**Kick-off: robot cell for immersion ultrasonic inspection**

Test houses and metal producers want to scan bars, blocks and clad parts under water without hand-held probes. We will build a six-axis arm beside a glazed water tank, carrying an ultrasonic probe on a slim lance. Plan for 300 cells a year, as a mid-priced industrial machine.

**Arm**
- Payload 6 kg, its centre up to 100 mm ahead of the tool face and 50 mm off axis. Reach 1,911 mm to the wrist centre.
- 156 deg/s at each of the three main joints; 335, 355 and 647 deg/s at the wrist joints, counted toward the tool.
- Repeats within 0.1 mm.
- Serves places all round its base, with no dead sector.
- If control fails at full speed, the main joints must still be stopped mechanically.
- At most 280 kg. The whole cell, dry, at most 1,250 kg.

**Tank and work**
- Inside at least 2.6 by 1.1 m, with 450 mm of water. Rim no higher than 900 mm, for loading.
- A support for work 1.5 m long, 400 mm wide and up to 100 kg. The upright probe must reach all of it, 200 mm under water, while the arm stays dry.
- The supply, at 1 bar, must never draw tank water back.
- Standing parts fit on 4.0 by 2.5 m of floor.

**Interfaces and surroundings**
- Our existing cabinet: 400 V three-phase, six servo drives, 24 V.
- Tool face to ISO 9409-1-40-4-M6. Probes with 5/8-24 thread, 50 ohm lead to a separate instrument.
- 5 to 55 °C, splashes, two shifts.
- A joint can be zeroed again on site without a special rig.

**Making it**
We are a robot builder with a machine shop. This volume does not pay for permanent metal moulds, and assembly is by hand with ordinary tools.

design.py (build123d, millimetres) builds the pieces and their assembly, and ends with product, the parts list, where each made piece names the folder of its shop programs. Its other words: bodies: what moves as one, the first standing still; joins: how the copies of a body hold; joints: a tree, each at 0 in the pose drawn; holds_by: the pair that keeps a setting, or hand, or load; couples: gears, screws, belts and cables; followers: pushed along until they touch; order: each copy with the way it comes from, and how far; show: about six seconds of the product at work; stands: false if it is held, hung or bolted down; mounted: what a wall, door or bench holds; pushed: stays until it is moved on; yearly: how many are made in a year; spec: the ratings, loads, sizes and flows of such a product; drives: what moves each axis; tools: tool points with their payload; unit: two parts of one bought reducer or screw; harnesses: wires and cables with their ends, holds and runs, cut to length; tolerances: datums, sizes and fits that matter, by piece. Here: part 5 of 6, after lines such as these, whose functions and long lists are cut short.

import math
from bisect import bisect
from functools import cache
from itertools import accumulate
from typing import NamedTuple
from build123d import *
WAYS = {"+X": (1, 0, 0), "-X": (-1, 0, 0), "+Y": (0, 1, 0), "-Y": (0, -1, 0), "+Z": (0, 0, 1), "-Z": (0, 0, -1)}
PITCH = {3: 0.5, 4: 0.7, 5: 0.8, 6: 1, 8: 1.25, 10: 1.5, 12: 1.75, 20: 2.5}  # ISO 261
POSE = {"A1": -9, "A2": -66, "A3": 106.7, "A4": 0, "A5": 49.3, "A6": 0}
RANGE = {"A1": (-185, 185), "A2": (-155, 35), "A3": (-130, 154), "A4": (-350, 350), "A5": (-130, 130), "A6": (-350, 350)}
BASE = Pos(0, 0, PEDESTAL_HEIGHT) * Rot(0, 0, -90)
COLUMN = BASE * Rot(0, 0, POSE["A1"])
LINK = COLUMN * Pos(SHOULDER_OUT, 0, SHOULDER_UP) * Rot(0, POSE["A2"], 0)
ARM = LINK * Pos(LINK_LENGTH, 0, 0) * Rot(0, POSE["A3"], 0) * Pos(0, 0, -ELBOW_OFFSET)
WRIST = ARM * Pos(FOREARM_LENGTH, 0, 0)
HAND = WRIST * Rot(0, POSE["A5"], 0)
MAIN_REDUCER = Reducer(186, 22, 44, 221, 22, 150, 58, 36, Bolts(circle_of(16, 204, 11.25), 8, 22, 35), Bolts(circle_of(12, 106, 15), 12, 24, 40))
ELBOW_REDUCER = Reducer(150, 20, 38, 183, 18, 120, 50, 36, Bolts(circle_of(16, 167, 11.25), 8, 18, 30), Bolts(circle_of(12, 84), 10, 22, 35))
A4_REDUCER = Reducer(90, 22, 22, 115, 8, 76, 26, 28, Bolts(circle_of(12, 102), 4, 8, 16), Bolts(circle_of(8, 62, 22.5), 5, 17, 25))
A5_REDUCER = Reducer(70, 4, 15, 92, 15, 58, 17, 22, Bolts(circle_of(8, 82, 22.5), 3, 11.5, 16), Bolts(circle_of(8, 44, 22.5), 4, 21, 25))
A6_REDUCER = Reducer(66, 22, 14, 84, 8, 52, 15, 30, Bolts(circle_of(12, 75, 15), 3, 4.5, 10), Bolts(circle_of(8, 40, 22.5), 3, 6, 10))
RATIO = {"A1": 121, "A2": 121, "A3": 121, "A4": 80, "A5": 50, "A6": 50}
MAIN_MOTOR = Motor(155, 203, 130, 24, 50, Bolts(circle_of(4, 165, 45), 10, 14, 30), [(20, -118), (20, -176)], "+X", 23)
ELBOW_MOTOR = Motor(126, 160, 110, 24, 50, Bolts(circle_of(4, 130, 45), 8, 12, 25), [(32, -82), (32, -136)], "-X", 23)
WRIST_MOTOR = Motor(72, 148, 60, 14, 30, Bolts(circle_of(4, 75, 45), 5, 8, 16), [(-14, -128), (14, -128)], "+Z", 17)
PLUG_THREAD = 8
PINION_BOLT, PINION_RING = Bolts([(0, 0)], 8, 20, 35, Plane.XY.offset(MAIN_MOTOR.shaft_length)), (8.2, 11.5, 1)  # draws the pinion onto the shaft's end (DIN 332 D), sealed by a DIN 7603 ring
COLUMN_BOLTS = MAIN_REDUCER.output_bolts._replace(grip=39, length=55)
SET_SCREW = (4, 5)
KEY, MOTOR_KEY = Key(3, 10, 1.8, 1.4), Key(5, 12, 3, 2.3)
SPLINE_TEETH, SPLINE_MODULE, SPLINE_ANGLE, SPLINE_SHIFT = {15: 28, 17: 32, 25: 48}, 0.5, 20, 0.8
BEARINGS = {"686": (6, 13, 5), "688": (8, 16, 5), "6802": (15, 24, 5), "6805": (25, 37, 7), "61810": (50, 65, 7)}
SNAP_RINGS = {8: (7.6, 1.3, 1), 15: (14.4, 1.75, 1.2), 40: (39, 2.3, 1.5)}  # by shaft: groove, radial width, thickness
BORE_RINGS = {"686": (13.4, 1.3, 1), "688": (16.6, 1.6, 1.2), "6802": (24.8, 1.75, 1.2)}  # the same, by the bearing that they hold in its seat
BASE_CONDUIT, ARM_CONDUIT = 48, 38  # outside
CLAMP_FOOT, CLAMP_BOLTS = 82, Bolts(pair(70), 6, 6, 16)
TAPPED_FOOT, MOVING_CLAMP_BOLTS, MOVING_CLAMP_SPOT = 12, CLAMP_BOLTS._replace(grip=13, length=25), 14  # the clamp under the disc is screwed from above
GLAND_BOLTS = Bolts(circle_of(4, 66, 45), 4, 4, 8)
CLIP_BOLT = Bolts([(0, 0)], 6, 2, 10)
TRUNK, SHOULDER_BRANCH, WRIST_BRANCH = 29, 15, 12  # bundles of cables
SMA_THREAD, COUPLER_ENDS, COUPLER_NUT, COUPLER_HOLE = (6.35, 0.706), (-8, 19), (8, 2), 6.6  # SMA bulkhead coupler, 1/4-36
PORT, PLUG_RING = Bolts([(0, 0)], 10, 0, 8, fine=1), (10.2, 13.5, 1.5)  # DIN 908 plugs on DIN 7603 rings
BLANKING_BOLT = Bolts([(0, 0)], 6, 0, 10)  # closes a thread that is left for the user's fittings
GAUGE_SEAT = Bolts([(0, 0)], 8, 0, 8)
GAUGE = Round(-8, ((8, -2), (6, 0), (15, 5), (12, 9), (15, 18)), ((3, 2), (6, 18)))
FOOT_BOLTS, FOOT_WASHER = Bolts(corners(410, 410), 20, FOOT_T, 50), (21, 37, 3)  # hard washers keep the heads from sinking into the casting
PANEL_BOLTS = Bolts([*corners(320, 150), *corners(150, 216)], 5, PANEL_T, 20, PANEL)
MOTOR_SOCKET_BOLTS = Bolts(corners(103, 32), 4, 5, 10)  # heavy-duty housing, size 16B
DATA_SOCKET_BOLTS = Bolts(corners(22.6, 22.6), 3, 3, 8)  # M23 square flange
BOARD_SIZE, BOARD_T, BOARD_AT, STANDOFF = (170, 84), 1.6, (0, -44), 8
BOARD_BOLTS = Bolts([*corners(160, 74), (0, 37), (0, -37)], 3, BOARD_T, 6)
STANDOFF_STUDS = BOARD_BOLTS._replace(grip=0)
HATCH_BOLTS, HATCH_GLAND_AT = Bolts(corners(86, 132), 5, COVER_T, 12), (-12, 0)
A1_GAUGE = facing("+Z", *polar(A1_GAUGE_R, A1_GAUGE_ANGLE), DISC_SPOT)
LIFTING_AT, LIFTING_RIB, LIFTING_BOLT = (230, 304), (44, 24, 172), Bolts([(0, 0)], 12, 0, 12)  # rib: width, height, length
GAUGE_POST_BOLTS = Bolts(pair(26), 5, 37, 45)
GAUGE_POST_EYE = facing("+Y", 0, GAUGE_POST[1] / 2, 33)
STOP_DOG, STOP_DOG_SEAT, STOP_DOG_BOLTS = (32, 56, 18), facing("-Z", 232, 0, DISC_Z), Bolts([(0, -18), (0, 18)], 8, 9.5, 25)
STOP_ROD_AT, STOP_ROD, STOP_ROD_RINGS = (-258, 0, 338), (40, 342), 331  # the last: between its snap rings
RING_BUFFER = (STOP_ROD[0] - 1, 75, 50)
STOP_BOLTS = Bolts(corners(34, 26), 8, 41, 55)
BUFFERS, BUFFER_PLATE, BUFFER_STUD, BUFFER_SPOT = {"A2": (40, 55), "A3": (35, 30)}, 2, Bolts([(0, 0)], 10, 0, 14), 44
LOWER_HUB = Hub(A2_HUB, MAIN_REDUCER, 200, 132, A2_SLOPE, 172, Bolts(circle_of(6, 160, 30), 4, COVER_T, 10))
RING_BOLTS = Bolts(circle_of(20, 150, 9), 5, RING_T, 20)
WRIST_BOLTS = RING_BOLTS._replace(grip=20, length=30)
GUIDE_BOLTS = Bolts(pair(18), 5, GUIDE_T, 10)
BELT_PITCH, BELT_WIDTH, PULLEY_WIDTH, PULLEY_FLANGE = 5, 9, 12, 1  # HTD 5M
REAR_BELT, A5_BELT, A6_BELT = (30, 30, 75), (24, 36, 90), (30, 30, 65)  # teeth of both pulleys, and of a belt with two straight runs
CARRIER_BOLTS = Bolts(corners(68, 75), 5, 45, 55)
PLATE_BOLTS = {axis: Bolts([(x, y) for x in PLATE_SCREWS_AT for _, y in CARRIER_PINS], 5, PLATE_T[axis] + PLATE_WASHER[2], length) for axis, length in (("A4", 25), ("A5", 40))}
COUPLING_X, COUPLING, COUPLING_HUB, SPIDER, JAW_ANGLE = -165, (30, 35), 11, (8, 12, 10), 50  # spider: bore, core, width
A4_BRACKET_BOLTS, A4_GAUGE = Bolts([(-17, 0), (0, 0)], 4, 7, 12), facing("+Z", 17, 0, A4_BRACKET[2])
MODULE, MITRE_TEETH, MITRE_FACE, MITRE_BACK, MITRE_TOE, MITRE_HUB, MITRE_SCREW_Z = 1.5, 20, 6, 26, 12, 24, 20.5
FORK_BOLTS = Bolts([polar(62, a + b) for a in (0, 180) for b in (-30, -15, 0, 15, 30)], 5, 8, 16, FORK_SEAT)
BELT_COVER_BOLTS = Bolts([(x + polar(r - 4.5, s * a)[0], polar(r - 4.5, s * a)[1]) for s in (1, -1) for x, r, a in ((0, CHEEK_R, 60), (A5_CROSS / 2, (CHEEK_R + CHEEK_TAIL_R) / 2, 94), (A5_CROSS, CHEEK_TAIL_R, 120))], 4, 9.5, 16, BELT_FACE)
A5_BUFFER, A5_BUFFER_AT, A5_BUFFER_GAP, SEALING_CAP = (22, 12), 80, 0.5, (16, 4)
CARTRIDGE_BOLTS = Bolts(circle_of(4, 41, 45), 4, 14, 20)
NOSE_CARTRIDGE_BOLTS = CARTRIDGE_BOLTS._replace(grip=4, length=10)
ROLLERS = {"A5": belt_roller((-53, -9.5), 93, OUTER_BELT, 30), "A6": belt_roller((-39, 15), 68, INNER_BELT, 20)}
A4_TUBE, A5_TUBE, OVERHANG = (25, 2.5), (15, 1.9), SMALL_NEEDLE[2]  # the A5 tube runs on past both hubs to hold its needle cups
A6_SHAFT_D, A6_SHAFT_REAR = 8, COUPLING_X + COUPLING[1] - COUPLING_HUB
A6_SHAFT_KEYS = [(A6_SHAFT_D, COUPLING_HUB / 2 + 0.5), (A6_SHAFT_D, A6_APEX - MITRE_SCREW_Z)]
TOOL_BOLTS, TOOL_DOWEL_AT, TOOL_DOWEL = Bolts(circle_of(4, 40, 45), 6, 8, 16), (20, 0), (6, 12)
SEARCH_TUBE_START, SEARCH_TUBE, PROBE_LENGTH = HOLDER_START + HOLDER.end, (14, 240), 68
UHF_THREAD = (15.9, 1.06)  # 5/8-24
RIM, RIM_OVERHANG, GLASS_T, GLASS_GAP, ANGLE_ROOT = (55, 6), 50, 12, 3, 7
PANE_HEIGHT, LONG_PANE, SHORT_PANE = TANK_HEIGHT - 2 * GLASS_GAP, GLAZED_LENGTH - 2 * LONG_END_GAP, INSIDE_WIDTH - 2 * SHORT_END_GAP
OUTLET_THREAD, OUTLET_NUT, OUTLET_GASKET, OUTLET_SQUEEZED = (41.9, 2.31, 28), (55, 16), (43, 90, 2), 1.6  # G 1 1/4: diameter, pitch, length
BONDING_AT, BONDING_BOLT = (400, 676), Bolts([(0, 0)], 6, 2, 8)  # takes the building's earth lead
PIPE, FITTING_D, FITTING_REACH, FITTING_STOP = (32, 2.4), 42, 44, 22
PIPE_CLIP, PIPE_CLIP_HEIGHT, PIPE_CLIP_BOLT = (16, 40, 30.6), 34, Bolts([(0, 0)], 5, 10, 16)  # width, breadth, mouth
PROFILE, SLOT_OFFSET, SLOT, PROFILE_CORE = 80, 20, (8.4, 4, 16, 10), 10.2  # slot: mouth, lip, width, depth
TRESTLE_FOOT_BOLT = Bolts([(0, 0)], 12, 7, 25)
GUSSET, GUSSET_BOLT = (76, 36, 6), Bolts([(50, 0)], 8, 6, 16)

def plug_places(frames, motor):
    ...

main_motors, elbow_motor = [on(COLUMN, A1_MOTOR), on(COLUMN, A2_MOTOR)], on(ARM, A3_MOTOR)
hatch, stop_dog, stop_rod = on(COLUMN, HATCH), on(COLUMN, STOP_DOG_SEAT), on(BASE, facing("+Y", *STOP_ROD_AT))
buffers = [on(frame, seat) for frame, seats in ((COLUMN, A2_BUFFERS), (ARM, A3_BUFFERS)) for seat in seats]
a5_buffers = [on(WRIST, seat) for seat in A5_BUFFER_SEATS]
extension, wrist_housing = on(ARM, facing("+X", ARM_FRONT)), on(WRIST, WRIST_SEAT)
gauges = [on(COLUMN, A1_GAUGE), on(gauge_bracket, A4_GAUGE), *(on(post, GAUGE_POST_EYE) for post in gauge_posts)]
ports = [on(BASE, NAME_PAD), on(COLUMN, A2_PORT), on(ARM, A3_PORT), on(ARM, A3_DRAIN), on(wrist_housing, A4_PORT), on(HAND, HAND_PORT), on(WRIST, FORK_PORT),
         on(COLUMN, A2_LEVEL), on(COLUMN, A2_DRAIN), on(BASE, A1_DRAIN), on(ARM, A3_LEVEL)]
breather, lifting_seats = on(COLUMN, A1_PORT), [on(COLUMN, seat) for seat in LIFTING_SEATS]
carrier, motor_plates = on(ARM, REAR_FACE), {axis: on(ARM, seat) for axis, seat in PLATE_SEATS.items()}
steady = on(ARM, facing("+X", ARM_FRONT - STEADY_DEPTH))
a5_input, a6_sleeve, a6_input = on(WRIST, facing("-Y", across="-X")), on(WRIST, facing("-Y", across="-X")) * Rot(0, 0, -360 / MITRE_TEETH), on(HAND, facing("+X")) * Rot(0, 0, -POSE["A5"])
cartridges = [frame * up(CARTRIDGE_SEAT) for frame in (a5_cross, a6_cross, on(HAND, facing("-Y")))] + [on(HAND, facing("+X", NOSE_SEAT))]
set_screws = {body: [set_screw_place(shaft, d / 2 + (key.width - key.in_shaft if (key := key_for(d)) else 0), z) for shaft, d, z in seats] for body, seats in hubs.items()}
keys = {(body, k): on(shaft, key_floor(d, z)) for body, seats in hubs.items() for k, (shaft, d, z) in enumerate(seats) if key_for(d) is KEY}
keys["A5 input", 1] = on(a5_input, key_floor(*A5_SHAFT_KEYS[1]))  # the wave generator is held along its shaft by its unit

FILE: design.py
# ================================================================ the product
def c(name, first=1, last=None):
    """Names of copies."""
    return [f"{name}-{k}" for k in range(first, (last or first) + 1)]


def ones(*names):
    return [f"{name}-1" for name in names]


def spot(frame, x=0, y=0, z=0):
    return [round(v, 3) for v in (frame * Pos(x, y, z)).position]


def toward(frame, way):
    return [round(v, 6) for v in ((frame * Pos(*WAYS.get(way, way))).position - frame.position).normalized()]


def made(material, finish, *names):
    return {name: {"folder": name.lower().replace(" ", "_"), "material": material, "finish": finish} for name in names}


def bought(name, material, finish, grams, **more):
    return {"bought": name, "material": material, "finish": finish, "grams": grams, **more}


def thread(d, start, end, male=False, pitch=None):
    return {"male": male, "d": d, "pitch": pitch or PITCH[d], "from": list(start), "to": list(end)}


def output_threads(unit):
    bolts = unit.output_bolts
    return [thread(bolts.m, (x, y, 0), (x, y, -bolts.depth)) for x, y in bolts.points]


def set_screw_thread(z, bore, outside):
    return thread(SET_SCREW[0], (outside / 2, 0, z), (bore / 2, 0, z))


def motor_pieces(name, motor, sold_as, grams):
    sockets = [thread(motor.plug, spot(mouth), spot(mouth, z=-PLUG_THREAD), True, 1) for mouth in plug_places([Pos()], motor)]
    shaft_end = {} if motor is WRIST_MOTOR else {"threads": [thread(PINION_BOLT.m, (0, 0, motor.shaft_length), (0, 0, motor.shaft_length - PINION_BOLT.depth))]}
    return {f"{name} motor case": bought(sold_as, "aluminium", BLACK, round(0.44 * grams), threads=sockets),
            f"{name} motor stator": bought(sold_as, "electrical steel", "copper", round(0.25 * grams)),
            f"{name} motor rotor": bought(sold_as, "steel", "bright steel", round(0.21 * grams), **shaft_end),
            f"{name} motor brake": bought(sold_as, "steel", "zinc steel", round(0.09 * grams)),
            f"{name} motor resolver": bought(sold_as, "steel", "brass", round(0.01 * grams))}


def cycloidal_pieces(name, unit, sold_as, grams):
    return {f"{name} reducer case": bought(sold_as, "alloy steel", ORANGE, round(0.34 * grams)),
            f"{name} reducer carrier": bought(sold_as, "alloy steel", ORANGE, round(0.56 * grams), threads=output_threads(unit)),
            f"{name} reducer bearing": bought(sold_as, "bearing steel", "bright steel", round(0.047 * grams)),
            f"{name} reducer seal": bought(sold_as, "rubber FKM", "black rubber", round(0.006 * grams))}


def strain_wave_pieces(axis, unit, sold_as, grams, **generator):
    return {f"{axis} reducer case": bought(sold_as, "alloy steel", ORANGE, round(0.45 * grams)),
            f"{axis} reducer output": bought(sold_as, "bearing steel", "bright steel", round(0.42 * grams), threads=output_threads(unit)),
            f"{axis} wave generator": bought(sold_as, "alloy steel", "bright steel", round(0.13 * grams), **generator)}


def buffer_pieces(axis, pad, plate, pad_grams, plate_grams):
    sold_as = "polyurethane stop buffer {} x {}, 92 Shore A, on a steel plate with M10 stud".format(*BUFFERS[axis])
    return {pad: bought(sold_as, "TPU", "black rubber", pad_grams),
            plate: bought(sold_as, "steel", "zinc steel", plate_grams, threads=[thread(BUFFER_STUD.m, (0, 0, 0), (0, 0, -BUFFER_STUD.length), True)])}


def spline_name(size):
    return f"JIS D 2001 {size} x {SPLINE_TEETH[size]} x {SPLINE_MODULE}"


def motor_fixed(name, k):
    return [f"{name} motor {part}-{k}" for part in ("case", "stator", "brake", "resolver")]


def motor_unit(name, k):
    return motor_fixed(name, k) + c(f"{name} motor rotor", k)


def cycloidal_fixed(name, k):
    return c(f"{name} reducer case", k) + c(f"{name} reducer bearing", 2 * k - 1, 2 * k) + c(f"{name} reducer seal", k)


def cycloidal_unit(name, k):
    return cycloidal_fixed(name, k) + c(f"{name} reducer carrier", k)


def pinion_parts(k):
    return [f"A{k} reducer pinion-1", f"Pinion screw ring-{k}", f"Pinion screw-{k}"]


def strain_wave_unit(axis):
    return ones(f"{axis} reducer case", f"{axis} reducer output", f"{axis} wave generator")


def rings(name, k=1):
    return c(f"{name} bearing outer ring", k) + c(f"{name} bearing inner ring", k)


def plugs(first, last=None):
    return c("Screw plug", first, last) + c("Plug ring", first, last)


def cartridge_fixed(k):
    return [CARTRIDGE_BODIES[k - 1], *c("Shaft bearing outer ring", 2 * k - 1, 2 * k), *CARTRIDGE_SCREWS[k - 1]]


def cartridge_turning(k):
    return [CARTRIDGE_SHAFTS[k - 1], f"Mitre gear-{k}", *c("Shaft bearing inner ring", 2 * k - 1, 2 * k)]


def hinge(name, fixed, moving, frame, way="+Z"):
    joint = {"name": name, "type": "hinge", "on": fixed, "moves": moving, "at": spot(frame), "axis": toward(frame, way)}
    return joint | ({"range": [round(limit - POSE[name], 1) for limit in RANGE[name]]} if name in RANGE else {})


def put(copies, frame=None, way="+Z", travel=80):
    step = {"put": [copies] if isinstance(copies, str) else copies}
    return step | ({"from": toward(frame, way), "travel": travel} if frame is not None else {})


def steer(copies, frame, *moves):
    """A step with several straight moves, from the place outward."""
    return put(copies) | {"path": [[round(length * v, 3) for v in toward(frame, way)] for way, length in moves]}


def ring_screws(name, frame):
    return [steer(c(name, first, first + 9), frame, ("+Z", 40), (way, 150)) for first, way in ((1, "+Y"), (11, "-Y"))]


def tighten(body, k):
    return put(GRUBS[body][k], set_screws[body][k], travel=25)


def close_port(k):
    return [put(f"{name}-{k}", ports[k - 1], travel=30) for name in ("Plug ring", "Screw plug")]


def group(name, *steps):
    return {"group": name, "steps": list(steps)}


def fit_hub(wheel, body, k, frame, way):
    """Key, hub and set screw; a motor comes with its key, and a spline has none."""
    key = [put(KEYS[body, k], set_screws[body][k], travel=8)] if (body, k) in KEYS else []
    return [*key, put(wheel, frame, way), tighten(body, k)]


def cartridge_group(k, body):
    """The bare shaft stands on the anvil and takes its outer bearing. Both go into the cartridge by a sleeve on the outer ring, with a thimble
    over the spline for the seal; then shaft and cartridge stand on a stepped anvil, and the gear's bearing is pressed by both its rings.
    On the A5 axis, sleeve and cartridge get their needle cup and cheek bearing while they are still bare."""
    frame, sealed, on_a5 = cartridges[k - 1], k < 4, k == 3
    spindle = group(f"{body} spindle", put(CARTRIDGE_SHAFTS[k - 1]), *[put("Small needle bearing-3", frame)] * on_a5, put(rings("Shaft", 2 * k), frame, "-Z" if sealed else "+Z"))
    return group(body, put(CARTRIDGE_BODIES[k - 1]), *[put(rings("Cheek"), frame)] * on_a5, *[put(f"Shaft seal-{k}", frame)] * sealed, spindle, put(f"@{body} spindle", frame),
                 put(rings("Shaft", 2 * k - 1), frame, "-Z"), *fit_hub(f"Mitre gear-{k}", body, 0, frame, "-Z"))


def fit_cartridge(k, body):
    return [cartridge_group(k, body), put(f"@{body}", cartridges[k - 1], travel=100), put(CARTRIDGE_SCREWS[k - 1], cartridges[k - 1])]


def fit_pulley(wheel, body, radius=21):
    """Its set screw is reached with a short key from inside the belt's loop."""
    return [put(wheel, WRIST, "-Y"), steer(GRUBS[body][-1], set_screws[body][-1], ("+Z", radius), ("+X", 60))]


def gauge_parts(k):
    return [f"{name}-{k}" for name in ("Zeroing gauge", "Gauge spring")] + [(c("Short gauge pin", 1, 2) + c("Long gauge pin", 1, 3))[k - 1], f"Gauge bush-{k}"]


def fit_gauge(k):
    body, *inside = gauge_parts(k)
    return [group(f"gauge {k}", put(body), *[put(piece, gauges[k - 1], travel=50) for piece in inside]), put(f"@gauge {k}", gauges[k - 1], travel=32)]


def post_parts(k):
    return c("Gauge post", k) + c("Gauge post screw", 2 * k - 1, 2 * k) + gauge_parts(k + 2)


def buffer_parts(k):
    return c("Stop buffer", k) + c("Buffer plate", k) if k < 3 else c("Elbow buffer", k - 2) + c("Elbow buffer plate", k - 2)


def fit_pinion_motor(unit, k, frame, travel):
    """The pinion comes with the reducer; it is screwed to the motor on the bench, and both go in through the seal."""
    return [group(f"A{k} drive", put(unit), *[put(piece, frame, travel=170) for piece in pinion_parts(k)]), put(f"@A{k} drive", frame, "-Z", travel)]


def fit_belt_motor(axis, k):
    """The belt hangs on the motor's pulley, and is hooked over the tube's as the plate goes on."""
    return [group(f"{axis} drive", put(motor_unit("Wrist", k)), *fit_hub(f"Motor pulley-{k}", f"{axis} rotor", 0, ARM, "+X"), put(f"{axis} motor plate-1", ARM, "+X"),
                  put(c("Wrist motor screw", 4 * k - 3, 4 * k), ARM, "-X", 180), put(f"Rear belt-{k}", ARM, "+X")),
            put(f"@{axis} drive", ARM, "-X"), put(c("Plate washer", 4 * k - 3, 4 * k), ARM, "-X"), put(c(f"{axis} plate screw", 1, 4), ARM, "-X")]


def fit_roller(axis, k):
    return [group(f"{axis} roller", put(f"{axis} roller post-1"), put(f"Belt roller-{k}", WRIST, "-Y")), put(f"@{axis} roller", WRIST, "-Y"), put(f"{axis} roller screw-1", WRIST, "-Y")]


ORANGE, BLACK, CREAM, PIPE_BEIGE = "#d9531e paint", "#1d1e20 paint", "#d8d6c6 paint", "#cdbf8e plastic"
CARTRIDGE_BODIES = c("Bearing cartridge", 1, 3) + c("Nose cartridge")
CARTRIDGE_SCREWS = [*(c("Bearing cartridge screw", k, k + 3) for k in (1, 5, 9)), c("Nose cartridge screw", 1, 4)]
CARTRIDGE_SHAFTS = ones("Cross shaft", "Short cross shaft", "Sleeve shaft", "A6 input shaft")
KEYS = {hub: f"Key-{k}" for k, hub in enumerate(keys, 1)}
GRUBS = {body: c("Set screw", last - len(places) + 1, last) for (body, places), last in zip(set_screws.items(), accumulate(map(len, set_screws.values())))}
MAIN_UNIT = f"cycloidal reducer, size 125, {RATIO['A1']} to 1, 1225 N m, with angular contact main bearings for 3430 N m"
ELBOW_UNIT = f"cycloidal reducer, size 60, {RATIO['A3']} to 1, 600 N m, with angular contact main bearings for 2000 N m"
COUPLING_UNIT = f"backlash-free plug-in jaw coupling, size 14, 30 x 35, 12.5 N m, bores 14 and 8 with keyways {MOTOR_KEY.width} and {KEY.width} wide"
PLAIN_SCREWS = {"Foot": FOOT_BOLTS, "Panel": PANEL_BOLTS, "Board": BOARD_BOLTS, "Motor socket": MOTOR_SOCKET_BOLTS, "Data socket": DATA_SOCKET_BOLTS,
                "Pinion": PINION_BOLT, "Moving clamp": MOVING_CLAMP_BOLTS, "Main motor": MAIN_MOTOR.bolts, "Gauge post": GAUGE_POST_BOLTS,
                "Link cover": LOWER_HUB.cover_bolts, "Stop block": STOP_BOLTS, "Stop dog": STOP_DOG_BOLTS, "Elbow motor": ELBOW_MOTOR.bolts,
                "Motor carrier": CARRIER_BOLTS, "Wrist motor": WRIST_MOTOR.bolts, "A4 case": A4_REDUCER.case_bolts, "A4 output": A4_REDUCER.output_bolts,
                "Bearing cartridge": CARTRIDGE_BOLTS, "Nose cartridge": NOSE_CARTRIDGE_BOLTS, "A5 roller": ROLLERS["A5"].bolt, "A6 roller": ROLLERS["A6"].bolt,
                "Belt cover": BELT_COVER_BOLTS, "Tool": TOOL_BOLTS, "Clamp": CLAMP_BOLTS, "Gland": GLAND_BOLTS, "Clip": CLIP_BOLT, "Guide": GUIDE_BOLTS,
                "A4 plate": PLATE_BOLTS["A4"], "A5 plate": PLATE_BOLTS["A5"], "Hatch": HATCH_BOLTS, "Gauge bracket": A4_BRACKET_BOLTS, "Blanking": BLANKING_BOLT}
CARRIER_SCREWS = {"Column carrier": COLUMN_BOLTS, "Main carrier": MAIN_REDUCER.output_bolts, "Elbow carrier": ELBOW_REDUCER.output_bolts}
PAINTED_SCREWS = {"Main case": MAIN_REDUCER.case_bolts, "Elbow case": ELBOW_REDUCER.case_bolts, "Extension": RING_BOLTS, "Wrist housing": WRIST_BOLTS, "Fork": FORK_BOLTS,
                  "A5 case": A5_REDUCER.case_bolts, "A5 output": A5_REDUCER.output_bolts, "A6": A6_REDUCER.case_bolts}

WET_SCREWS = {"Trestle foot": TRESTLE_FOOT_BOLT, "Gusset": GUSSET_BOLT, "Bonding": BONDING_BOLT, "Pipe clip": PIPE_CLIP_BOLT, "Drain clip": CLIP_BOLT}

pieces = {
    **made("aluminium A356", BLACK, "Base"),  # the foundry treats all castings to T6, which has no step of its own
    **made("aluminium A356", ORANGE, "Column", "Link arm", "Arm housing", "Extension", "Fork", "Hand", "Belt cover"),
    **made("aluminium 6061-T6", ORANGE, "Wrist housing", "Wrist hub", "Motor carrier", "A4 motor plate", "A5 motor plate", "Gauge post", "Gauge bracket", "A5 cap"),
    **made("aluminium 6061-T6", "aluminium", "Tool adapter", "Trestle foot", "Shaft steady"),
    **made("aluminium 7075-T6", "aluminium", "Motor pulley", "Outer tube pulley", "Middle tube pulley", "Wrist pulley", "Small pulley", "Large pulley"),
    **made("aluminium 5052-H32", ORANGE, "Link cover", "Hatch cover"),
    **made("acetal (POM)", "#d9531e plastic", "Wear ring"),
    **made("aluminium 5052-H32", BLACK, "Connector panel"),
    **made("aluminium 6063-T6", "aluminium", "Trestle leg", "Trestle rail", "Trestle tie"),
    **made("steel C45", ORANGE, "Stop block", "Tool flange"),
    **made("steel C45", "blackened steel", "Bearing cartridge", "Nose cartridge", "Cross shaft", "Short cross shaft", "A6 input shaft", "A5 roller post", "A6 roller post", "Stop dog", "Stop slider"),
    **made("alloy steel 42CrMo4", "blackened steel", "Sleeve shaft"),
    **made("hardened shaft steel", "bright steel", "A6 drive shaft", "A5 input shaft", "Stop rod"),
    **made("steel C45", "bright steel", "A4 drive tube", "A5 drive tube", "Gear spacer", "Tube spacer"),
    **made("wear steel 450 HB", "blackened steel", "Main pressure ring", "Elbow pressure ring"),
    **made("mild steel S235", "zinc steel", "Oil drain pipe"),
    **made("stainless steel 420", "stainless steel", "Short gauge pin", "Long gauge pin"),
    **made("stainless steel 303", "stainless steel", "Zeroing gauge"),
    **made("stainless steel 304", "stainless steel", "Arm cable guide", "Wrist cable guide", "Gauge spring"),
    **made("aluminium 5052-H32", "aluminium", "Specimen stand"),
    **made("stainless steel 316", "stainless steel", "Lance tube", "Probe holder"),
    **made("mild steel S235", CREAM, "Pedestal sole", "Pedestal tube", "Pedestal top", "Skid runner", "Skid bearer", "Drain bearer", "Tube end plate", "Tank floor",
           "Corner angle", "Long band", "Short band", "Tank post", "Long rim", "Short rim", "Clip plate"),
    **made("PVC", PIPE_BEIGE, "Drain pipe", "Pipe nipple", "Outlet pipe", "Riser pipe", "Bridge pipe"),
    **made("HDPE", "white plastic", "Pipe block"),
    **made("rubber NBR", "#9fd0b4 rubber", "Belt cover gasket"),
    **made("rubber EPDM", "black rubber", "Panel gasket", "Bedding mat"),
    **made("FR4", "green plastic", "Resolver board"),
    **motor_pieces("Main", MAIN_MOTOR, "AC servo motor, 155 frame, 3 kW, 9.5 N m at 3000 rpm, 28 N m peak, with 22 N m holding brake and resolver", 18000),
    **motor_pieces("Elbow", ELBOW_MOTOR, "AC servo motor, 126 frame, 1.6 kW, 5 N m at 3000 rpm, 16 N m peak, with 13 N m holding brake and resolver", 10000),
    **motor_pieces("Wrist", WRIST_MOTOR, "AC servo motor, 72 frame, 0.6 kW, 1 N m at 6000 rpm, 3.5 N m peak, with 1.9 N m holding brake and resolver", 3100),
    **cycloidal_pieces("Main", MAIN_REDUCER, MAIN_UNIT, 15000),
    **cycloidal_pieces("Elbow", ELBOW_REDUCER, ELBOW_UNIT, 9000),
    "A1 reducer pinion": bought(MAIN_UNIT, "alloy steel", "bright steel", 445),
    "A2 reducer pinion": bought(MAIN_UNIT, "alloy steel", "bright steel", 775),
    "A3 reducer pinion": bought(ELBOW_UNIT, "alloy steel", "bright steel", 920),
    **strain_wave_pieces("A4", A4_REDUCER, f"strain wave reducer, sealed hollow unit 25, {RATIO['A4']} to 1, 63 N m, with crossed roller bearing, input hub splined to order {spline_name(A4_TUBE[0])}", 2000, threads=[set_screw_thread(-A4_REDUCER.below - 10, A4_TUBE[0], 40)]),
    **strain_wave_pieces("A5", A5_REDUCER, f"strain wave reducer, sealed flat unit 20, {RATIO['A5']} to 1, 25 N m, with crossed roller bearing", 720),
    **strain_wave_pieces("A6", A6_REDUCER, f"strain wave reducer, sealed unit 17, {RATIO['A6']} to 1, 16 N m, with crossed roller bearing", 780),
    "Mitre gear": bought(f"hardened mitre bevel gear, module 1.5, 20 teeth, bore splined to order {spline_name(A5_TUBE[0])}", "case-hardening steel 16MnCr5", "blackened steel", 32, threads=[set_screw_thread(MITRE_SCREW_Z, A5_TUBE[0], MITRE_HUB)]),
    "Inner mitre gear": bought(f"hardened mitre bevel gear, module 1.5, 20 teeth, bore 8 with keyway {KEY.width} wide", "case-hardening steel 16MnCr5", "blackened steel", 46, threads=[set_screw_thread(MITRE_SCREW_Z, A6_SHAFT_D, MITRE_HUB)]),
    **{f"{name} belt": bought(f"timing belt HTD 5M, 5 mm pitch, {BELT_WIDTH} wide, endless, {teeth * BELT_PITCH} long, {teeth} teeth", "rubber", "black rubber", teeth // 5, flexible=True)
       for name, teeth in (("Rear", REAR_BELT[2]), ("A5", ROLLERS["A5"].teeth), ("A6", ROLLERS["A6"].teeth))},
    **{f"Coupling {end} hub": bought(COUPLING_UNIT, "aluminium", "aluminium", 22, threads=[set_screw_thread(-A6_SHAFT_KEYS[0][1], bore, COUPLING[0])]) for end, bore in (("motor", WRIST_MOTOR.shaft), ("shaft", A6_SHAFT_D))},
    "Coupling spider": bought(COUPLING_UNIT, "TPU", "#c0281e rubber", 4),
    "Key": bought(f"parallel key DIN6885 A {KEY.width} x {KEY.width} x {KEY.length}, steel C45", "steel C45", "bright steel", 0.7),
    **{f"{name} snap ring": bought(f"shaft circlip without lugs SW {d}, groove {SNAP_RINGS[d][0]}", "spring steel", "blackened spring steel", grams, flexible=True) for name, d, grams in (("Shaft", A6_SHAFT_D, 0.3), ("Tube", A5_TUBE[0], 0.8), ("Rod", STOP_ROD[0], 3.4))},
    **{f"{name} snap ring": bought(f"bore circlip without lugs SB {BEARINGS[size][1]}, groove {BORE_RINGS[size][0]}", "spring steel", "blackened spring steel", grams, flexible=True)
       for name, size, grams in (("Bore", "6802", 1.1), ("Nose", "688", 0.7), ("Cap", "686", 0.4))},
    **{f"{name} bearing {which} ring": {"bought": f"BEARING {size}"} for name, size in (("Rear", 6805), ("Nose", 688), ("Shaft", 6802), ("Cap", 686)) for which in ("outer", "inner")},
    **{f"Cheek bearing {which} ring": bought("thin section bearing 61810-2RS, 50 x 65 x 7, lip seals on both sides, 6.1 kN", "bearing steel", "bright steel", grams) for which, grams in (("outer", 32), ("inner", 20))},
    "Large needle bearing": bought("drawn cup needle bearing HK1512, 15 x 21 x 12, greased", "bearing steel", "bright steel", 11),
    "Small needle bearing": bought("drawn cup needle bearing HK0808, 8 x 12 x 8, greased", "bearing steel", "bright steel", 3),
    "Span bearing": bought("drawn cup needle bearing HK1516-2RS, 15 x 21 x 16, sealed and greased", "bearing steel", "bright steel", 15),
    "Span bush": bought("sintered bronze bush 8 x 11 x 12, oil-filled", "sintered bronze", "bronze", 3.6),
    "Steady bearing": bought("drawn cup needle bearing HK2520, 25 x 32 x 20, sealed and greased", "bearing steel", "bright steel", 33),
    "Belt roller": bought("sealed ball bearing 63001-2RS, 12 x 28 x 12", "bearing steel", "bright steel", 29),
    "Shaft seal": bought("rotary shaft seal G 15 x 21 x 3, NBR", "rubber NBR", "black rubber", 1),
    "Small seal": bought("rotary shaft seal G 8 x 12 x 3, NBR", "rubber NBR", "black rubber", 0.4),
    "Seal track": bought("bearing inner ring IR 90 x 100 x 26, hardened and plunge ground", "bearing steel", "bright steel", 300),
    "Pinion seal": bought("rotary shaft seal 35 x 52 x 7, type A, FKM", "rubber FKM", "black rubber", 14),
    "Hub seal": bought("rotary shaft seal 100 x 120 x 12, type A, FKM", "rubber FKM", "black rubber", 60),
    **{f"{name} screw": {"bought": f"ISO4762 M{b.m}x{b.length} with thread lock", "finish": "zinc steel"} for name, b in PLAIN_SCREWS.items()},
    **{f"{name} screw": {"bought": f"ISO4762 M{b.m}x{b.length} class 12.9 with thread lock", "finish": "blackened steel"} for name, b in CARRIER_SCREWS.items()},
    **{f"{name} screw": {"bought": f"ISO4762 M{b.m}x{b.length} with thread lock", "finish": ORANGE} for name, b in PAINTED_SCREWS.items()},
    **{f"{name} screw": {"bought": f"ISO4762 M{b.m}x{b.length}", "finish": "stainless steel", "material": "stainless steel 316"} for name, b in WET_SCREWS.items()},
    "Sealing cap": bought("sealing cap 16 x 4, rubber-covered steel", "rubber NBR", "black rubber", 2),
    "Earth lock washer": bought("serrated lock washer DIN 6798 A 6.4, stainless", "stainless steel 304", "stainless steel", 1),
    "Earth screw": {"bought": f"ISO4762 M{CLIP_BOLT.m}x{CLIP_BOLT.length}", "finish": "zinc steel"},
    "Set screw": {"bought": "ISO4026 M4x5 with thread lock"},  # 45H; tightened to 2 N m on solid shafts and 0.7 N m on hollow ones
    "Lance set screw": {"bought": "ISO4026 M4x5 with thread lock", "finish": "stainless steel", "material": "stainless steel 316"},
    "Foot pin": {"bought": "ISO2338 12x40"},
    "Tool dowel": {"bought": "ISO2338 6x12"},
    "Stop dowel": {"bought": "ISO2338 16x32"},
    "Carrier pin": {"bought": "ISO2338 5x16"},
    "Plate washer": {"bought": "ISO7089 M5"},
    "Foot washer": {"bought": "ISO7089 M20 hardened, 300 HV", "finish": "zinc steel"},
    **{f"{name} foam strip": bought("self-adhesive EPDM foam tape 12 x 3, cut to length", "foam", "black rubber", grams) for name, grams in (("Long", 0.4), ("Short", 0.1))},
    "Gauge bush": bought("sintered bronze bush 3 x 6 x 4", "sintered bronze", "bronze", 0.6),
    "Screw plug": bought("screw plug DIN908 M10x1, steel, hexagon socket 5", "steel", "zinc steel", 7, threads=[thread(PORT.m, (0, 0, -PLUG_RING[2]), (0, 0, -PORT.length), True, PORT.pitch)]),
    "Breather": bought("gearbox breather valve M10x1, opens at 0.2 bar, splash-proof", "brass", "brass", 14, threads=[thread(PORT.m, (0, 0, -PLUG_RING[2]), (0, 0, -PORT.length), True, PORT.pitch)]),
    "Lifting thread screw": {"bought": f"ISO4026 M{LIFTING_BOLT.m}x{LIFTING_BOLT.length} with thread lock", "finish": "zinc steel"},
    "Pinion screw ring": bought("copper sealing ring DIN 7603 A, 8 x 11.5 x 1", "copper", "copper", 0.5),
    "Plug ring": bought("copper sealing ring DIN 7603 A, 10 x 13.5 x 1.5", "copper", "copper", 1),
    "Standoff": bought("male-female hexagon standoff M3 x 8 + 6, 5.5 across flats", "brass", "nickel", 2, threads=[thread(3, (0, 0, 0), (0, 0, -STANDOFF_STUDS.length), True), thread(3, (0, 0, STANDOFF), (0, 0, STANDOFF - 6))]),
    **buffer_pieces("A2", "Stop buffer", "Buffer plate", 82, 28),
    **buffer_pieces("A3", "Elbow buffer", "Elbow buffer plate", 33, 24),
    "Ring buffer": bought("polyurethane ring buffer {} x {} x {}, 92 Shore A".format(*RING_BUFFER), "TPU", "black rubber", 195),
    "A5 buffer": bought("polyurethane plug buffer {} x {}, 92 Shore A".format(*A5_BUFFER), "TPU", "black rubber", 5.5),
    "Coax coupler": bought("SMA bulkhead coupler, 50 ohm, insulated from the wall", "brass", "nickel", 6, threads=[thread(SMA_THREAD[0], (0, 0, 0), (0, 0, COUPLER_ENDS[1]), True, SMA_THREAD[1])]),
    "Coupler nut": bought("thin nut 1/4-36", "brass", "nickel", 0.4, threads=[thread(SMA_THREAD[0], (0, 0, 0), (0, 0, COUPLER_NUT[1]), pitch=SMA_THREAD[1])]),
    "Motor socket": bought("heavy-duty panel socket, size 16B, 40 contacts and a leading earth contact on its housing, 16 A 500 V, with flange gasket", "aluminium", "grey paint", 260),
    "Data socket": bought("M23 flange socket, 12 contacts, with flange gasket", "brass", "nickel", 45),
    **{f"{name} plug": bought(f"M{size} round cable plug, screened, with a 6-pole power or 12-pole signal insert", "brass", "nickel", grams, threads=[thread(size, (0, 0, -PLUG_THREAD), (0, 0, 0), pitch=1)]) for name, size, grams in (("Large", 23, 110), ("Small", 17, 50))},
    "Loop clamp": bought("conduit clamp for size 36, with foot", "PA6-GF30", "black plastic", 50),
    "Moving loop clamp": bought("conduit clamp for size 36, with tapped foot", "aluminium", "aluminium", 95, threads=[thread(CLAMP_BOLTS.m, (x, y, 0), (x, y, TAPPED_FOOT)) for x, y in CLAMP_BOLTS.points]),
    "Conduit stand": bought("conduit clamp for size 28, with tall foot", "aluminium", "aluminium", 150),
    "Arm clamp": bought("conduit clamp for size 28, with foot and wear collar", "aluminium", "aluminium", 110),
    "Wear collar": bought("conduit clamp for size 28, with foot and wear collar", "PA6", "black plastic", 90),
    "Disc gland": bought("split flange gland for a cable bundle of 29", "PA6-GF30", "black plastic", 50),
    "Conduit gland": bought("split flange fitting for conduit size 28", "PA6-GF30", "black plastic", 35),
    **{name: bought(f"P-clip {bundle} mm, band 12 wide, rubber-lined steel, M6", "steel", "zinc steel", bundle) for name, bundle in (("Disc clip", SHOULDER_BRANCH), ("Conduit clip", ARM_CONDUIT), ("Side clip", WRIST_BRANCH), ("Drain clip", PIPE[0]))},
    "Search tube": bought("immersion search tube 14 x 240, UHF socket and SMA side outlet, both sealed to IP68 at 1 m", "stainless steel 316", "stainless steel", 150,
                          threads=[thread(UHF_THREAD[0], (0, 0, SEARCH_TUBE[1]), (0, 0, SEARCH_TUBE[1] - 10), pitch=UHF_THREAD[1])]),
    "Probe": bought("ultrasonic immersion probe, 5 MHz, UHF connector", "stainless steel 316", "stainless steel", 80, threads=[thread(UHF_THREAD[0], (0, 0, 0), (0, 0, -9), True, UHF_THREAD[1])]),
    **{f"{name} pane": bought(f"toughened glass {length} x {PANE_HEIGHT} x {GLASS_T}", "glass", "clear", round(length * PANE_HEIGHT * GLASS_T * 0.0025)) for name, length in (("Long", LONG_PANE), ("Short", SHORT_PANE))},
    "Glazing bead": bought("aquarium silicone adhesive", "silicone", "#d8d6c6 rubber", 3540),
    "Floor outlet": bought("PVC tank connector G 1 1/4 with spigot 32", "PVC", "grey plastic", 120, threads=[thread(OUTLET_THREAD[0], (0, 0, -2), (0, 0, -OUTLET_THREAD[2]), True, OUTLET_THREAD[1])]),
    "Outlet nut": bought("PVC back nut G 1 1/4", "PVC", "grey plastic", 28, threads=[thread(OUTLET_THREAD[0], (0, 0, 0), (0, 0, OUTLET_NUT[1]), pitch=OUTLET_THREAD[1])]),
    "Outlet gasket": bought("flat gasket 43 x 90 x 2, EPDM", "rubber EPDM", "black rubber", 11),
    "Hose tail": bought("PVC hose tail, socket 32, for hose 25", "PVC", PIPE_BEIGE, 40),
    "Pipe elbow": bought("PVC socket elbow 32", "PVC", PIPE_BEIGE, 50),
    "Pipe clip": bought("snap pipe clip 32", "PP", "white plastic", 10),
    "Drain valve": bought("PVC ball valve 32 with lever", "PVC", "grey plastic", 150),
    "Valve handle": bought("PVC ball valve 32 with lever", "PVC", "#1f5fb0 plastic", 20),
    "Valve union": bought("PVC ball valve 32 with lever", "brass", "brass", 80),
    "Rail cap": bought("push-in end cap for 80 x 80 profile", "PA6", "black plastic", 22),
    "Gusset": bought("die-cast gusset 76 x 76 for slot 8 profile", "aluminium", "aluminium", 110),
    "Slot nut": bought("slot nut M8 for slot 8", "stainless steel 316", "stainless steel", 11, threads=[thread(GUSSET_BOLT.m, (0, 0, -1), (0, 0, -SLOT[1] - 4.5))]),
    "Reference plate": bought("stainless reference plate", "stainless steel 304", "stainless steel", 1950, prop=True),
    "Reference block": bought("stainless reference block", "stainless steel 304", "stainless steel", 1200, prop=True),
    "Angle specimen": bought("aluminium angle under test", "aluminium", "aluminium", 1070, prop=True),
    "Pointer": bought("pointed cone for teaching the tool's tip", "stainless steel 304", "stainless steel", 185, prop=True),
    "Clad bar": bought("copper-clad steel bar under test", "steel", "copper", 37000, prop=True),
    "Clad block": bought("copper-clad steel block under test", "steel", "copper", 11500, prop=True),
}
for name, seat in (("Zeroing gauge", Plane.XY), ("Column", A1_GAUGE), ("Gauge post", GAUGE_POST_EYE), ("Gauge bracket", A4_GAUGE)):
    pieces[name]["threads"] = [thread(GAUGE_SEAT.m, spot(seat.location), spot(seat.location, z=GAUGE.start), name == "Zeroing gauge")]

bodies = {
    "base": ["Base-1"],
    "column": [*ones("Column", "Main reducer carrier", "Pinion seal", "Conduit stand", "Disc gland", "Disc clip", "Clip screw", "Stop dog", "Hatch cover", "Main pressure ring"), *c("Column carrier screw", 1, 12),
               *motor_fixed("Main", 1), *motor_fixed("Main", 2), *c("Main motor screw", 1, 8), *cycloidal_fixed("Main", 2), *c("Main case screw", 17, 32), "Pinion seal-3", *gauge_parts(1), *post_parts(1),
               *buffer_parts(1), *buffer_parts(2), *plugs(2), *plugs(8, 9), *c("Large plug", 1, 4), "Moving loop clamp-1", *c("Moving clamp screw", 1, 2), *c("Clamp screw", 3, 4), *c("Gland screw", 1, 4),
               *c("Stop dog screw", 1, 2), "Stop dowel-3", *c("Hatch screw", 1, 4), *c("Blanking screw", 1, 2), *c("Earth lock washer", 4, 5), *c("Earth screw", 4, 5),
               *c("Lifting thread screw", 1, 4), "Breather-1", "Plug ring-12"],
    "link arm": [*ones("Link arm", "Link cover", "Wear ring", "Elbow reducer carrier", "Elbow pressure ring"), "Main reducer carrier-2", "Main pressure ring-2",
                 *c("Main carrier screw", 1, 12), *c("Elbow carrier screw", 1, 12), *c("Earth lock washer", 6, 7), *c("Earth screw", 6, 7),
                 *c("Link cover screw", 1, 12), *c("Stop block", 1, 2), *c("Stop block screw", 1, 8), *c("Stop dowel", 1, 2), *post_parts(2), "Conduit gland-1", *c("Gland screw", 5, 8)],
    "forearm": [*ones("Arm housing", "Extension", "Motor carrier", "Wrist housing", "A4 reducer case", "Hub seal", "Rear bearing outer ring", "Arm clamp", "Wear collar", "Conduit clip", "Side clip", "Arm cable guide"),
                *ones("Earth lock washer", "Earth screw", "Shaft steady", "Steady bearing", "A4 motor plate", "A5 motor plate", "Gauge bracket"), "Coax coupler-2", "Coupler nut-2",
                *c("A4 plate screw", 1, 4), *c("A5 plate screw", 1, 4), *c("Plate washer", 1, 8), *c("Carrier pin", 1, 2), *c("Long foam strip", 1, 2), *c("Short foam strip", 1, 2), *c("Gauge bracket screw", 1, 2),
                *cycloidal_fixed("Elbow", 1), *c("Elbow case screw", 1, 16), "Pinion seal-2", *motor_fixed("Elbow", 1), *c("Elbow motor screw", 1, 4), *c("Extension screw", 1, 20), *c("Motor carrier screw", 1, 4),
                *motor_fixed("Wrist", 1), *motor_fixed("Wrist", 2), *motor_fixed("Wrist", 3), *c("Wrist motor screw", 1, 12), *c("Rear belt", 1, 2), *c("Wrist housing screw", 1, 20), *c("A4 case screw", 1, 12),
                *buffer_parts(3), *buffer_parts(4), *gauge_parts(2), *plugs(3, 5), *plugs(11), *c("Large plug", 5, 6), *c("Small plug", 1, 6), *c("Clamp screw", 5, 6), *c("Clip screw", 2, 3), *c("Guide screw", 1, 2)],
    "fork": [*ones("Fork", "Wrist hub", "Seal track", "A4 reducer output", "Nose bearing outer ring", "Cheek bearing outer ring", "Cap bearing outer ring", "A5 cap", "A5 reducer output", "A5 belt", "A6 belt",
                   "Belt cover", "Belt cover gasket", "Wrist cable guide", "Sealing cap", "Bore snap ring", "Nose snap ring", "Cap snap ring"), *c("A4 output screw", 1, 8), *c("Fork screw", 1, 10), *c("A5 buffer", 1, 2), *cartridge_fixed(1), *cartridge_fixed(2),
             "Shaft bearing outer ring-9", *c("Belt cover screw", 1, 6), *c("A5 output screw", 1, 8), *post_parts(3), *c("Guide screw", 3, 4), *c("Shaft seal", 1, 2), "Shaft seal-4", *plugs(7),
             *ones("A5 roller post", "A6 roller post", "A5 roller screw", "A6 roller screw"), *c("Belt roller", 1, 2), *c("Blanking screw", 3, 5)],
    "hand": [*ones("Hand", "A5 reducer case", "A6 reducer case", "Cheek bearing inner ring"), *c("A5 case screw", 1, 8), *c("A6 screw", 1, 12), *cartridge_fixed(3), *cartridge_fixed(4), "Shaft seal-3", *plugs(6)],
    "flange": [*ones("Tool flange", "A6 reducer output", "Tool dowel", "Tool adapter", "Lance tube", "Probe holder", "Search tube", "Probe"), *c("A6 screw", 13, 20), *c("Tool screw", 1, 4),
               *c("Lance set screw", 1, 4)],
    "A1 rotor": ["Main motor rotor-1", *pinion_parts(1)],
    "A2 rotor": ["Main motor rotor-2", *pinion_parts(2)],
    "A3 rotor": ["Elbow motor rotor-1", *pinion_parts(3)],
    "A4 rotor": ["Wrist motor rotor-1", "Motor pulley-1"],
    "A5 rotor": ["Wrist motor rotor-2", "Motor pulley-2"],
    "A6 rotor": ["Wrist motor rotor-3", *ones("Coupling motor hub", "Coupling spider", "Coupling shaft hub", "A6 drive shaft", "Inner mitre gear", "Gear spacer", "Nose bearing inner ring"),
                 *c("Shaft snap ring", 1, 2)],
    "A4 tube": [*ones("A4 drive tube", "Outer tube pulley", "A4 wave generator", "Rear bearing inner ring", "Large needle bearing", "Span bearing"), "Shaft seal-5"],
    "A5 tube": [*ones("A5 drive tube", "Middle tube pulley", "Tube spacer", "Small seal"), "Mitre gear-5", "Shaft bearing inner ring-9", *c("Small needle bearing", 1, 2),
                *c("Span bush", 1, 2), *c("Tube snap ring", 1, 2)],
    "A5 cross shaft": [*cartridge_turning(1), "Small pulley-1"],
    "A6 cross shaft": [*cartridge_turning(2), "Wrist pulley-1"],
    "A6 sleeve": [*cartridge_turning(3), "Wrist pulley-2", "Small needle bearing-3", "Small seal-2"],
    "A5 input": ones("A5 input shaft", "Large pulley", "A5 wave generator", "Cap bearing inner ring"),
    "A6 input": [*cartridge_turning(4), "A6 wave generator-1"],
    "valve ball": ["Valve handle-1"],
    "stop slider": ["Stop slider-1"],
}
bodies = {body: copies + GRUBS.get(body, []) + [key for (owner, _), key in KEYS.items() if owner == body] for body, copies in bodies.items()}

BEAMS = [*c("Skid runner", 1, 3), "Drain bearer-1", *c("Skid bearer", 1, 4)]
pressed = [
    *[(pin, "Pedestal top-1") for pin in c("Foot pin", 1, 2)], ("Tool dowel-1", "Tool flange-1"),
    *zip(c("Pinion seal", 1, 3), ones("Column", "Arm housing", "Column")), ones("Hub seal", "Wrist housing"), ones("Seal track", "Wrist hub"), ones("Sealing cap", "Fork"),
    *zip(c("Shaft seal", 1, 5), CARTRIDGE_BODIES[:3] + ones("Wrist hub", "A4 wave generator")), *zip(c("Small seal", 1, 2), ones("A5 drive tube", "Sleeve shaft")),
    ones("Large needle bearing", "A4 drive tube"), *zip(c("Small needle bearing", 1, 3), ones("A5 drive tube", "A5 drive tube", "Sleeve shaft")),
    ones("Span bearing", "A4 drive tube"),
    *zip(c("Stop dowel", 1, 3), ones("Link arm", "Link arm", "Column")), *[(pin, "Arm housing-1") for pin in c("Carrier pin", 1, 2)], *zip(c("Gauge bush", 1, 5), c("Zeroing gauge", 1, 5)),
    *[(f"{name} buffer-{k}", seat) for name, seat in (("A5", "Fork-1"), ("Ring", "Stop rod-1")) for k in (1, 2)], *[(f"Rail cap-{k + 1}", f"Trestle rail-{k // 2 + 1}") for k in range(4)],
    # On the three long shafts, h6 as sold, the inner rings are a push fit
    *zip(rings("Rear"), ones("Arm housing", "A4 drive tube")), *zip(rings("Nose"), ones("Fork", "A6 drive shaft")), *zip(rings("Shaft", 9), ones("Wrist hub", "A5 drive tube")),
    *zip(rings("Cheek"), ("Fork-1", "Bearing cartridge-3")), *zip(rings("Cap"), ones("A5 cap", "A5 input shaft")),
    ones("Steady bearing", "Shaft steady"), *zip(c("Belt roller", 1, 2), ones("A5 roller post", "A6 roller post")),
    *[fit for k in range(8) for fit in zip(rings("Shaft", k + 1), (CARTRIDGE_BODIES[k // 2], CARTRIDGE_SHAFTS[k // 2]))],
]
welded = [  # MAG fillet welds
    ("Pedestal tube-1", "Pedestal sole-1"), ("Pedestal top-1", "Pedestal tube-1"),
    *[(bearer, runner) for bearer in BEAMS[3:] for runner in BEAMS[:3]], *[(f"Tube end plate-{k + 1}", BEAMS[k // 2]) for k in range(16)],
    *[(piece, "Tank floor-1") for piece in c("Corner angle", 1, 4) + c("Tank post", 1, 6) + c("Long band", 1, 2) + c("Short band", 1, 2)],
    *[(f"Tank post-{k + 1}", f"Long band-{k // 3 + band}") for k in range(6) for band in (1, 3)],
    *[(f"{length} band-{band}", f"Corner angle-{k}")
      for length, low, angles in (("Long", 1, (3, 4)), ("Long", 2, (1, 2)), ("Short", 1, (2, 3)), ("Short", 2, (1, 4))) for band in (low, low + 2) for k in angles],
    *zip(c("Long rim", 1, 2) + c("Short rim", 1, 2), c("Long band", 3, 4) + c("Short band", 3, 4)), ("Clip plate-1", "Short rim-2"),
]
DRAIN_LINE = ["Floor outlet-1", "Pipe elbow-1", "Drain pipe-1", "Drain valve-1", "Pipe nipple-1", "Pipe elbow-2", "Outlet pipe-1"]
WATER_LINE = ["Pipe elbow-3", "Bridge pipe-1", "Pipe elbow-4", "Riser pipe-1", "Hose tail-1"]
glued = [  # silicone on the glass, solvent cement on the pipes, retaining compound in the wave generators and round the steady, the span bushes and the oil pipe
    *[("Glazing bead-1", piece) for length in ("Long", "Short") for piece in c(f"{length} pane", 1, 2) + c(f"{length} band", 1, 4)], ("Glazing bead-1", "Tank floor-1"),
    *zip(DRAIN_LINE, DRAIN_LINE[1:]), *zip(WATER_LINE, WATER_LINE[1:]),
    *[ones(f"{axis} wave generator", f"{axis} input shaft") for axis in ("A5", "A6")], ones("Shaft steady", "Arm housing"), ones("Oil drain pipe", "Base"),
    *[(strip, "Motor carrier-1") for name in ("Long", "Short") for strip in c(f"{name} foam strip", 1, 2)],
    *[(bush, "A5 drive tube-1") for bush in c("Span bush", 1, 2)],
    *map(buffer_parts, range(1, 5)),  # bonded as sold
]
snapped = [ones("Bridge pipe", "Pipe clip"), ("Riser pipe-1", "Pipe clip-2"), ones("Bore snap ring", "Wrist hub"), ones("Nose snap ring", "Fork"), ones("Cap snap ring", "A5 cap"),
           *[(f"{name}-{k}", seat) for name, seat in (("Tube snap ring", "A5 drive tube-1"), ("Shaft snap ring", "A6 drive shaft-1"), ("Rod snap ring", "Stop rod-1")) for k in (1, 2)]]
resting = [
    *[("Bedding mat-1", bearer) for bearer in BEAMS[3:]], ("Tank floor-1", "Bedding mat-1"),
    *[(piece, "Tank floor-1") for piece in c("Trestle foot", 1, 4) + c("Specimen stand") + c("Clad block", 1, 2)],
    *[("Clad bar-1", rail) for rail in c("Trestle rail", 1, 2)], ("Reference plate-1", "Trestle rail-1"), ("Reference plate-1", "Trestle tie-1"), ("Reference block-1", "Reference plate-1"),
    ones("Angle specimen", "Specimen stand"), ("Pointer-1", "Trestle rail-2"),
]

WORLD = Pos()
wrist_steps = group(
    "wrist", put("Wrist housing-1"), put(strain_wave_unit("A4"), WRIST, "+X", 120), put(c("A4 case screw", 1, 12), WRIST, "+X"), put("Hub seal-1", WRIST, "+X"),
    put("Shaft seal-5", WRIST, "+X"), group("hub", put("Wrist hub-1"), put("Seal track-1", WRIST, "-X"), put("Shaft seal-4", WRIST, "+X")),
    put("@hub", WRIST, "+X"), put(c("A4 output screw", 1, 8), WRIST, "+X"),
    group("outer tube", put("A4 drive tube-1"), put("Span bearing-1", ARM, "+X", 300)), put("@outer tube", ARM, "-X"), tighten("A4 tube", 1),
    group("middle tube", put("A5 drive tube-1"), put("Span bush-1", ARM, "-X", 340), put("Span bush-2", ARM, "+X", 340), put("Small needle bearing-2", ARM, "+X"), put("Small seal-1", ARM, "+X")),
    put("@middle tube", ARM, "-X", 1000), put("Large needle bearing-1", ARM, "-X"),
    *[put(copies, WRIST, "+X") for copies in ("Tube snap ring-1", rings("Shaft", 9), "Bore snap ring-1", "Tube spacer-1")], *fit_hub("Mitre gear-5", "A5 tube", 1, WRIST, "+X"), put("Tube snap ring-2", WRIST, "+X"),
    put("A6 drive shaft-1", ARM, "-X", 1100), put("Small needle bearing-1", ARM, "-X"), put("Shaft snap ring-1", WRIST, "+X"), *fit_hub("Inner mitre gear-1", "A6 rotor", 1, WRIST, "+X"), put("Gear spacer-1", WRIST, "+X"),
    put("Fork-1", WRIST, "+X", 160), put(c("Fork screw", 1, 10), WRIST, "+X"), *[put(copies, WRIST, "+X", 130) for copies in (rings("Nose"), "Nose snap ring-1", "Shaft snap ring-2", "Sealing cap-1")],
    *[put(f"A5 buffer-{k + 1}", seat) for k, seat in enumerate(a5_buffers)], *close_port(7),
    *fit_cartridge(1, "A5 cross shaft"), *fit_cartridge(2, "A6 cross shaft"),
    group("hand", put("Hand-1"), *fit_cartridge(4, "A6 input"), put(strain_wave_unit("A6"), HAND, "+X"), put(c("A6 screw", 1, 12), HAND, "+X"), put("Tool flange-1", HAND, "+X"), put(c("A6 screw", 13, 20), HAND, "+X"),
          put(strain_wave_unit("A5"), HAND, "+Y"), put(c("A5 case screw", 1, 8), HAND, "+Y"), *close_port(6)),
    put("@hand", HAND, "+X", 130), *fit_cartridge(3, "A6 sleeve"),
    group("cap", put("A5 cap-1"), group("A5 input spindle", put("A5 input shaft-1"), put(rings("Cap"), WRIST, "+Y")), put("@A5 input spindle", WRIST, "-Y"),
          put("Cap snap ring-1", WRIST, "-Y", 130), put(KEYS["A5 input", 1], a5_input, "+X", 25)),
    put("@cap", WRIST, "+Y", 170), put(c("A5 output screw", 1, 8), WRIST, "+Y"), put("Small seal-2", WRIST, "-Y"),
    *fit_pulley("Wrist pulley-1", "A6 cross shaft"), put("A6 belt-1", WRIST, "-Y"), *fit_pulley("Wrist pulley-2", "A6 sleeve"), *fit_roller("A6", 2), put(KEYS["A5 input", 0], a5_input, "+X", 25),
    *fit_pulley("Small pulley-1", "A5 cross shaft"), put("A5 belt-1", WRIST, "-Y"), *fit_pulley("Large pulley-1", "A5 input", 28), *fit_roller("A5", 1),
    put("Belt cover gasket-1", WRIST, "-Y"), put("Belt cover-1", WRIST, "-Y"), put(c("Belt cover screw", 1, 6), WRIST, "-Y"))

arm_steps = [  # the fixed faces of every gear case get liquid gasket as they are closed, which is not drawn
    put("Pedestal sole-1"), put("Pedestal tube-1", BASE), put("Pedestal top-1", BASE), put(c("Foot pin", 1, 2), BASE),
    group("base", put("Base-1"), put("Oil drain pipe-1", BASE, "-Z", 340)), put("@base", BASE), put(c("Foot washer", 1, 4), BASE), put(c("Foot screw", 1, 4), BASE), *close_port(1), *close_port(10),
    put(["Stop slider-1", *c("Ring buffer", 1, 2)], BASE), put("Stop rod-1", BASE, "+Y", 380), put("Rod snap ring-1", BASE, "+Y"), put("Rod snap ring-2", BASE, "-Y"),
    put(c("Earth lock washer", 2, 3), BASE, travel=400), put(c("Earth screw", 2, 3), BASE, travel=400), put("Loop clamp-1", BASE, travel=400), put(c("Clamp screw", 1, 2), BASE, travel=400),
    put(cycloidal_unit("Main", 1), BASE, travel=100), put(c("Main case screw", 1, 16), BASE),
    group("column", put("Column-1"), put("Stop dowel-3", stop_dog), put("Stop dog-1", stop_dog), put(c("Stop dog screw", 1, 2), stop_dog), put("Pinion seal-3", COLUMN, "-Y", 250)),
    put("@column", BASE, travel=120), put("Main pressure ring-1", BASE, travel=400), put(c("Column carrier screw", 1, 12), BASE, travel=250), put("Pinion seal-1", BASE, travel=250),
    *fit_pinion_motor(motor_unit("Main", 1), 1, main_motors[0], 440), put(c("Main motor screw", 1, 4), BASE, travel=250), put("Plug ring-12", breather, travel=30), put("Breather-1", breather, travel=30),
    put(cycloidal_unit("Main", 2), COLUMN, "-Y", 320), put(c("Main case screw", 17, 32), COLUMN, "-Y"),
    *fit_pinion_motor(motor_unit("Main", 2), 2, main_motors[1], 240), put(c("Main motor screw", 5, 8), COLUMN, "+Y", 250),
    *[put(buffer_parts(k), buffers[k - 1]) for k in (1, 2)], *close_port(2), *close_port(8), *close_port(9),
    group("link arm", put("Link arm-1"), put(c("Stop dowel", 1, 2), LINK, "+Y"), put(c("Stop block", 1, 2), LINK, "+Y"), put(c("Stop block screw", 1, 8), LINK, "+Y")),
    put("@link arm", LINK, "-Y", 200), put("Main pressure ring-2", LINK, "-Y", 180), put(c("Main carrier screw", 1, 12), LINK, "-Y", 180),
    group("arm housing", put("Arm housing-1"), put("Pinion seal-2", ARM, "-Y"), put(cycloidal_unit("Elbow", 1), ARM, "-Y", 170), put(c("Elbow case screw", 1, 16), ARM, "-Y"),
          *[put(buffer_parts(k), buffers[k - 1]) for k in (3, 4)], *close_port(3), *close_port(4), *close_port(11)),
    put("@arm housing", ARM, "+Y"), put("Elbow pressure ring-1", LINK, "-Y", 160), put(c("Elbow carrier screw", 1, 12), LINK, "-Y", 160),
    *fit_pinion_motor(motor_unit("Elbow", 1), 3, elbow_motor, 190), put(c("Elbow motor screw", 1, 4), ARM, "+Y", 200),
    group("steady", put("Shaft steady-1"), put("Steady bearing-1", steady)), put("@steady", steady),
    put("Extension-1", ARM, "+X"), *ring_screws("Extension screw", extension),
    wrist_steps, put("@wrist", ARM, "+X", 860), *ring_screws("Wrist housing screw", wrist_housing),
    put(rings("Rear"), ARM, "-X"),
    *fit_hub("Outer tube pulley-1", "A4 tube", 0, ARM, "-X"), *fit_belt_motor("A4", 1), *fit_hub("Middle tube pulley-1", "A5 tube", 0, ARM, "-X"), *fit_belt_motor("A5", 2),

    *fit_hub("Coupling shaft hub-1", "A6 rotor", 0, ARM, "-X"), put("Coupling spider-1", ARM, "-X"), put(c("Carrier pin", 1, 2), carrier),
    group("carrier", put("Motor carrier-1"), put("Long foam strip-1", ARM), put("Long foam strip-2", ARM, "-Z"), put(c("Short foam strip", 1, 2), ARM, "-Z")),
    put("@carrier", carrier, travel=200), put(c("Motor carrier screw", 1, 4), carrier, travel=200),
    group("A6 drive", put(motor_unit("Wrist", 3)), *fit_hub("Coupling motor hub-1", "A6 rotor", 2, ARM, "+X")), put("@A6 drive", carrier, travel=160), put(c("Wrist motor screw", 9, 12), carrier, travel=180),
]
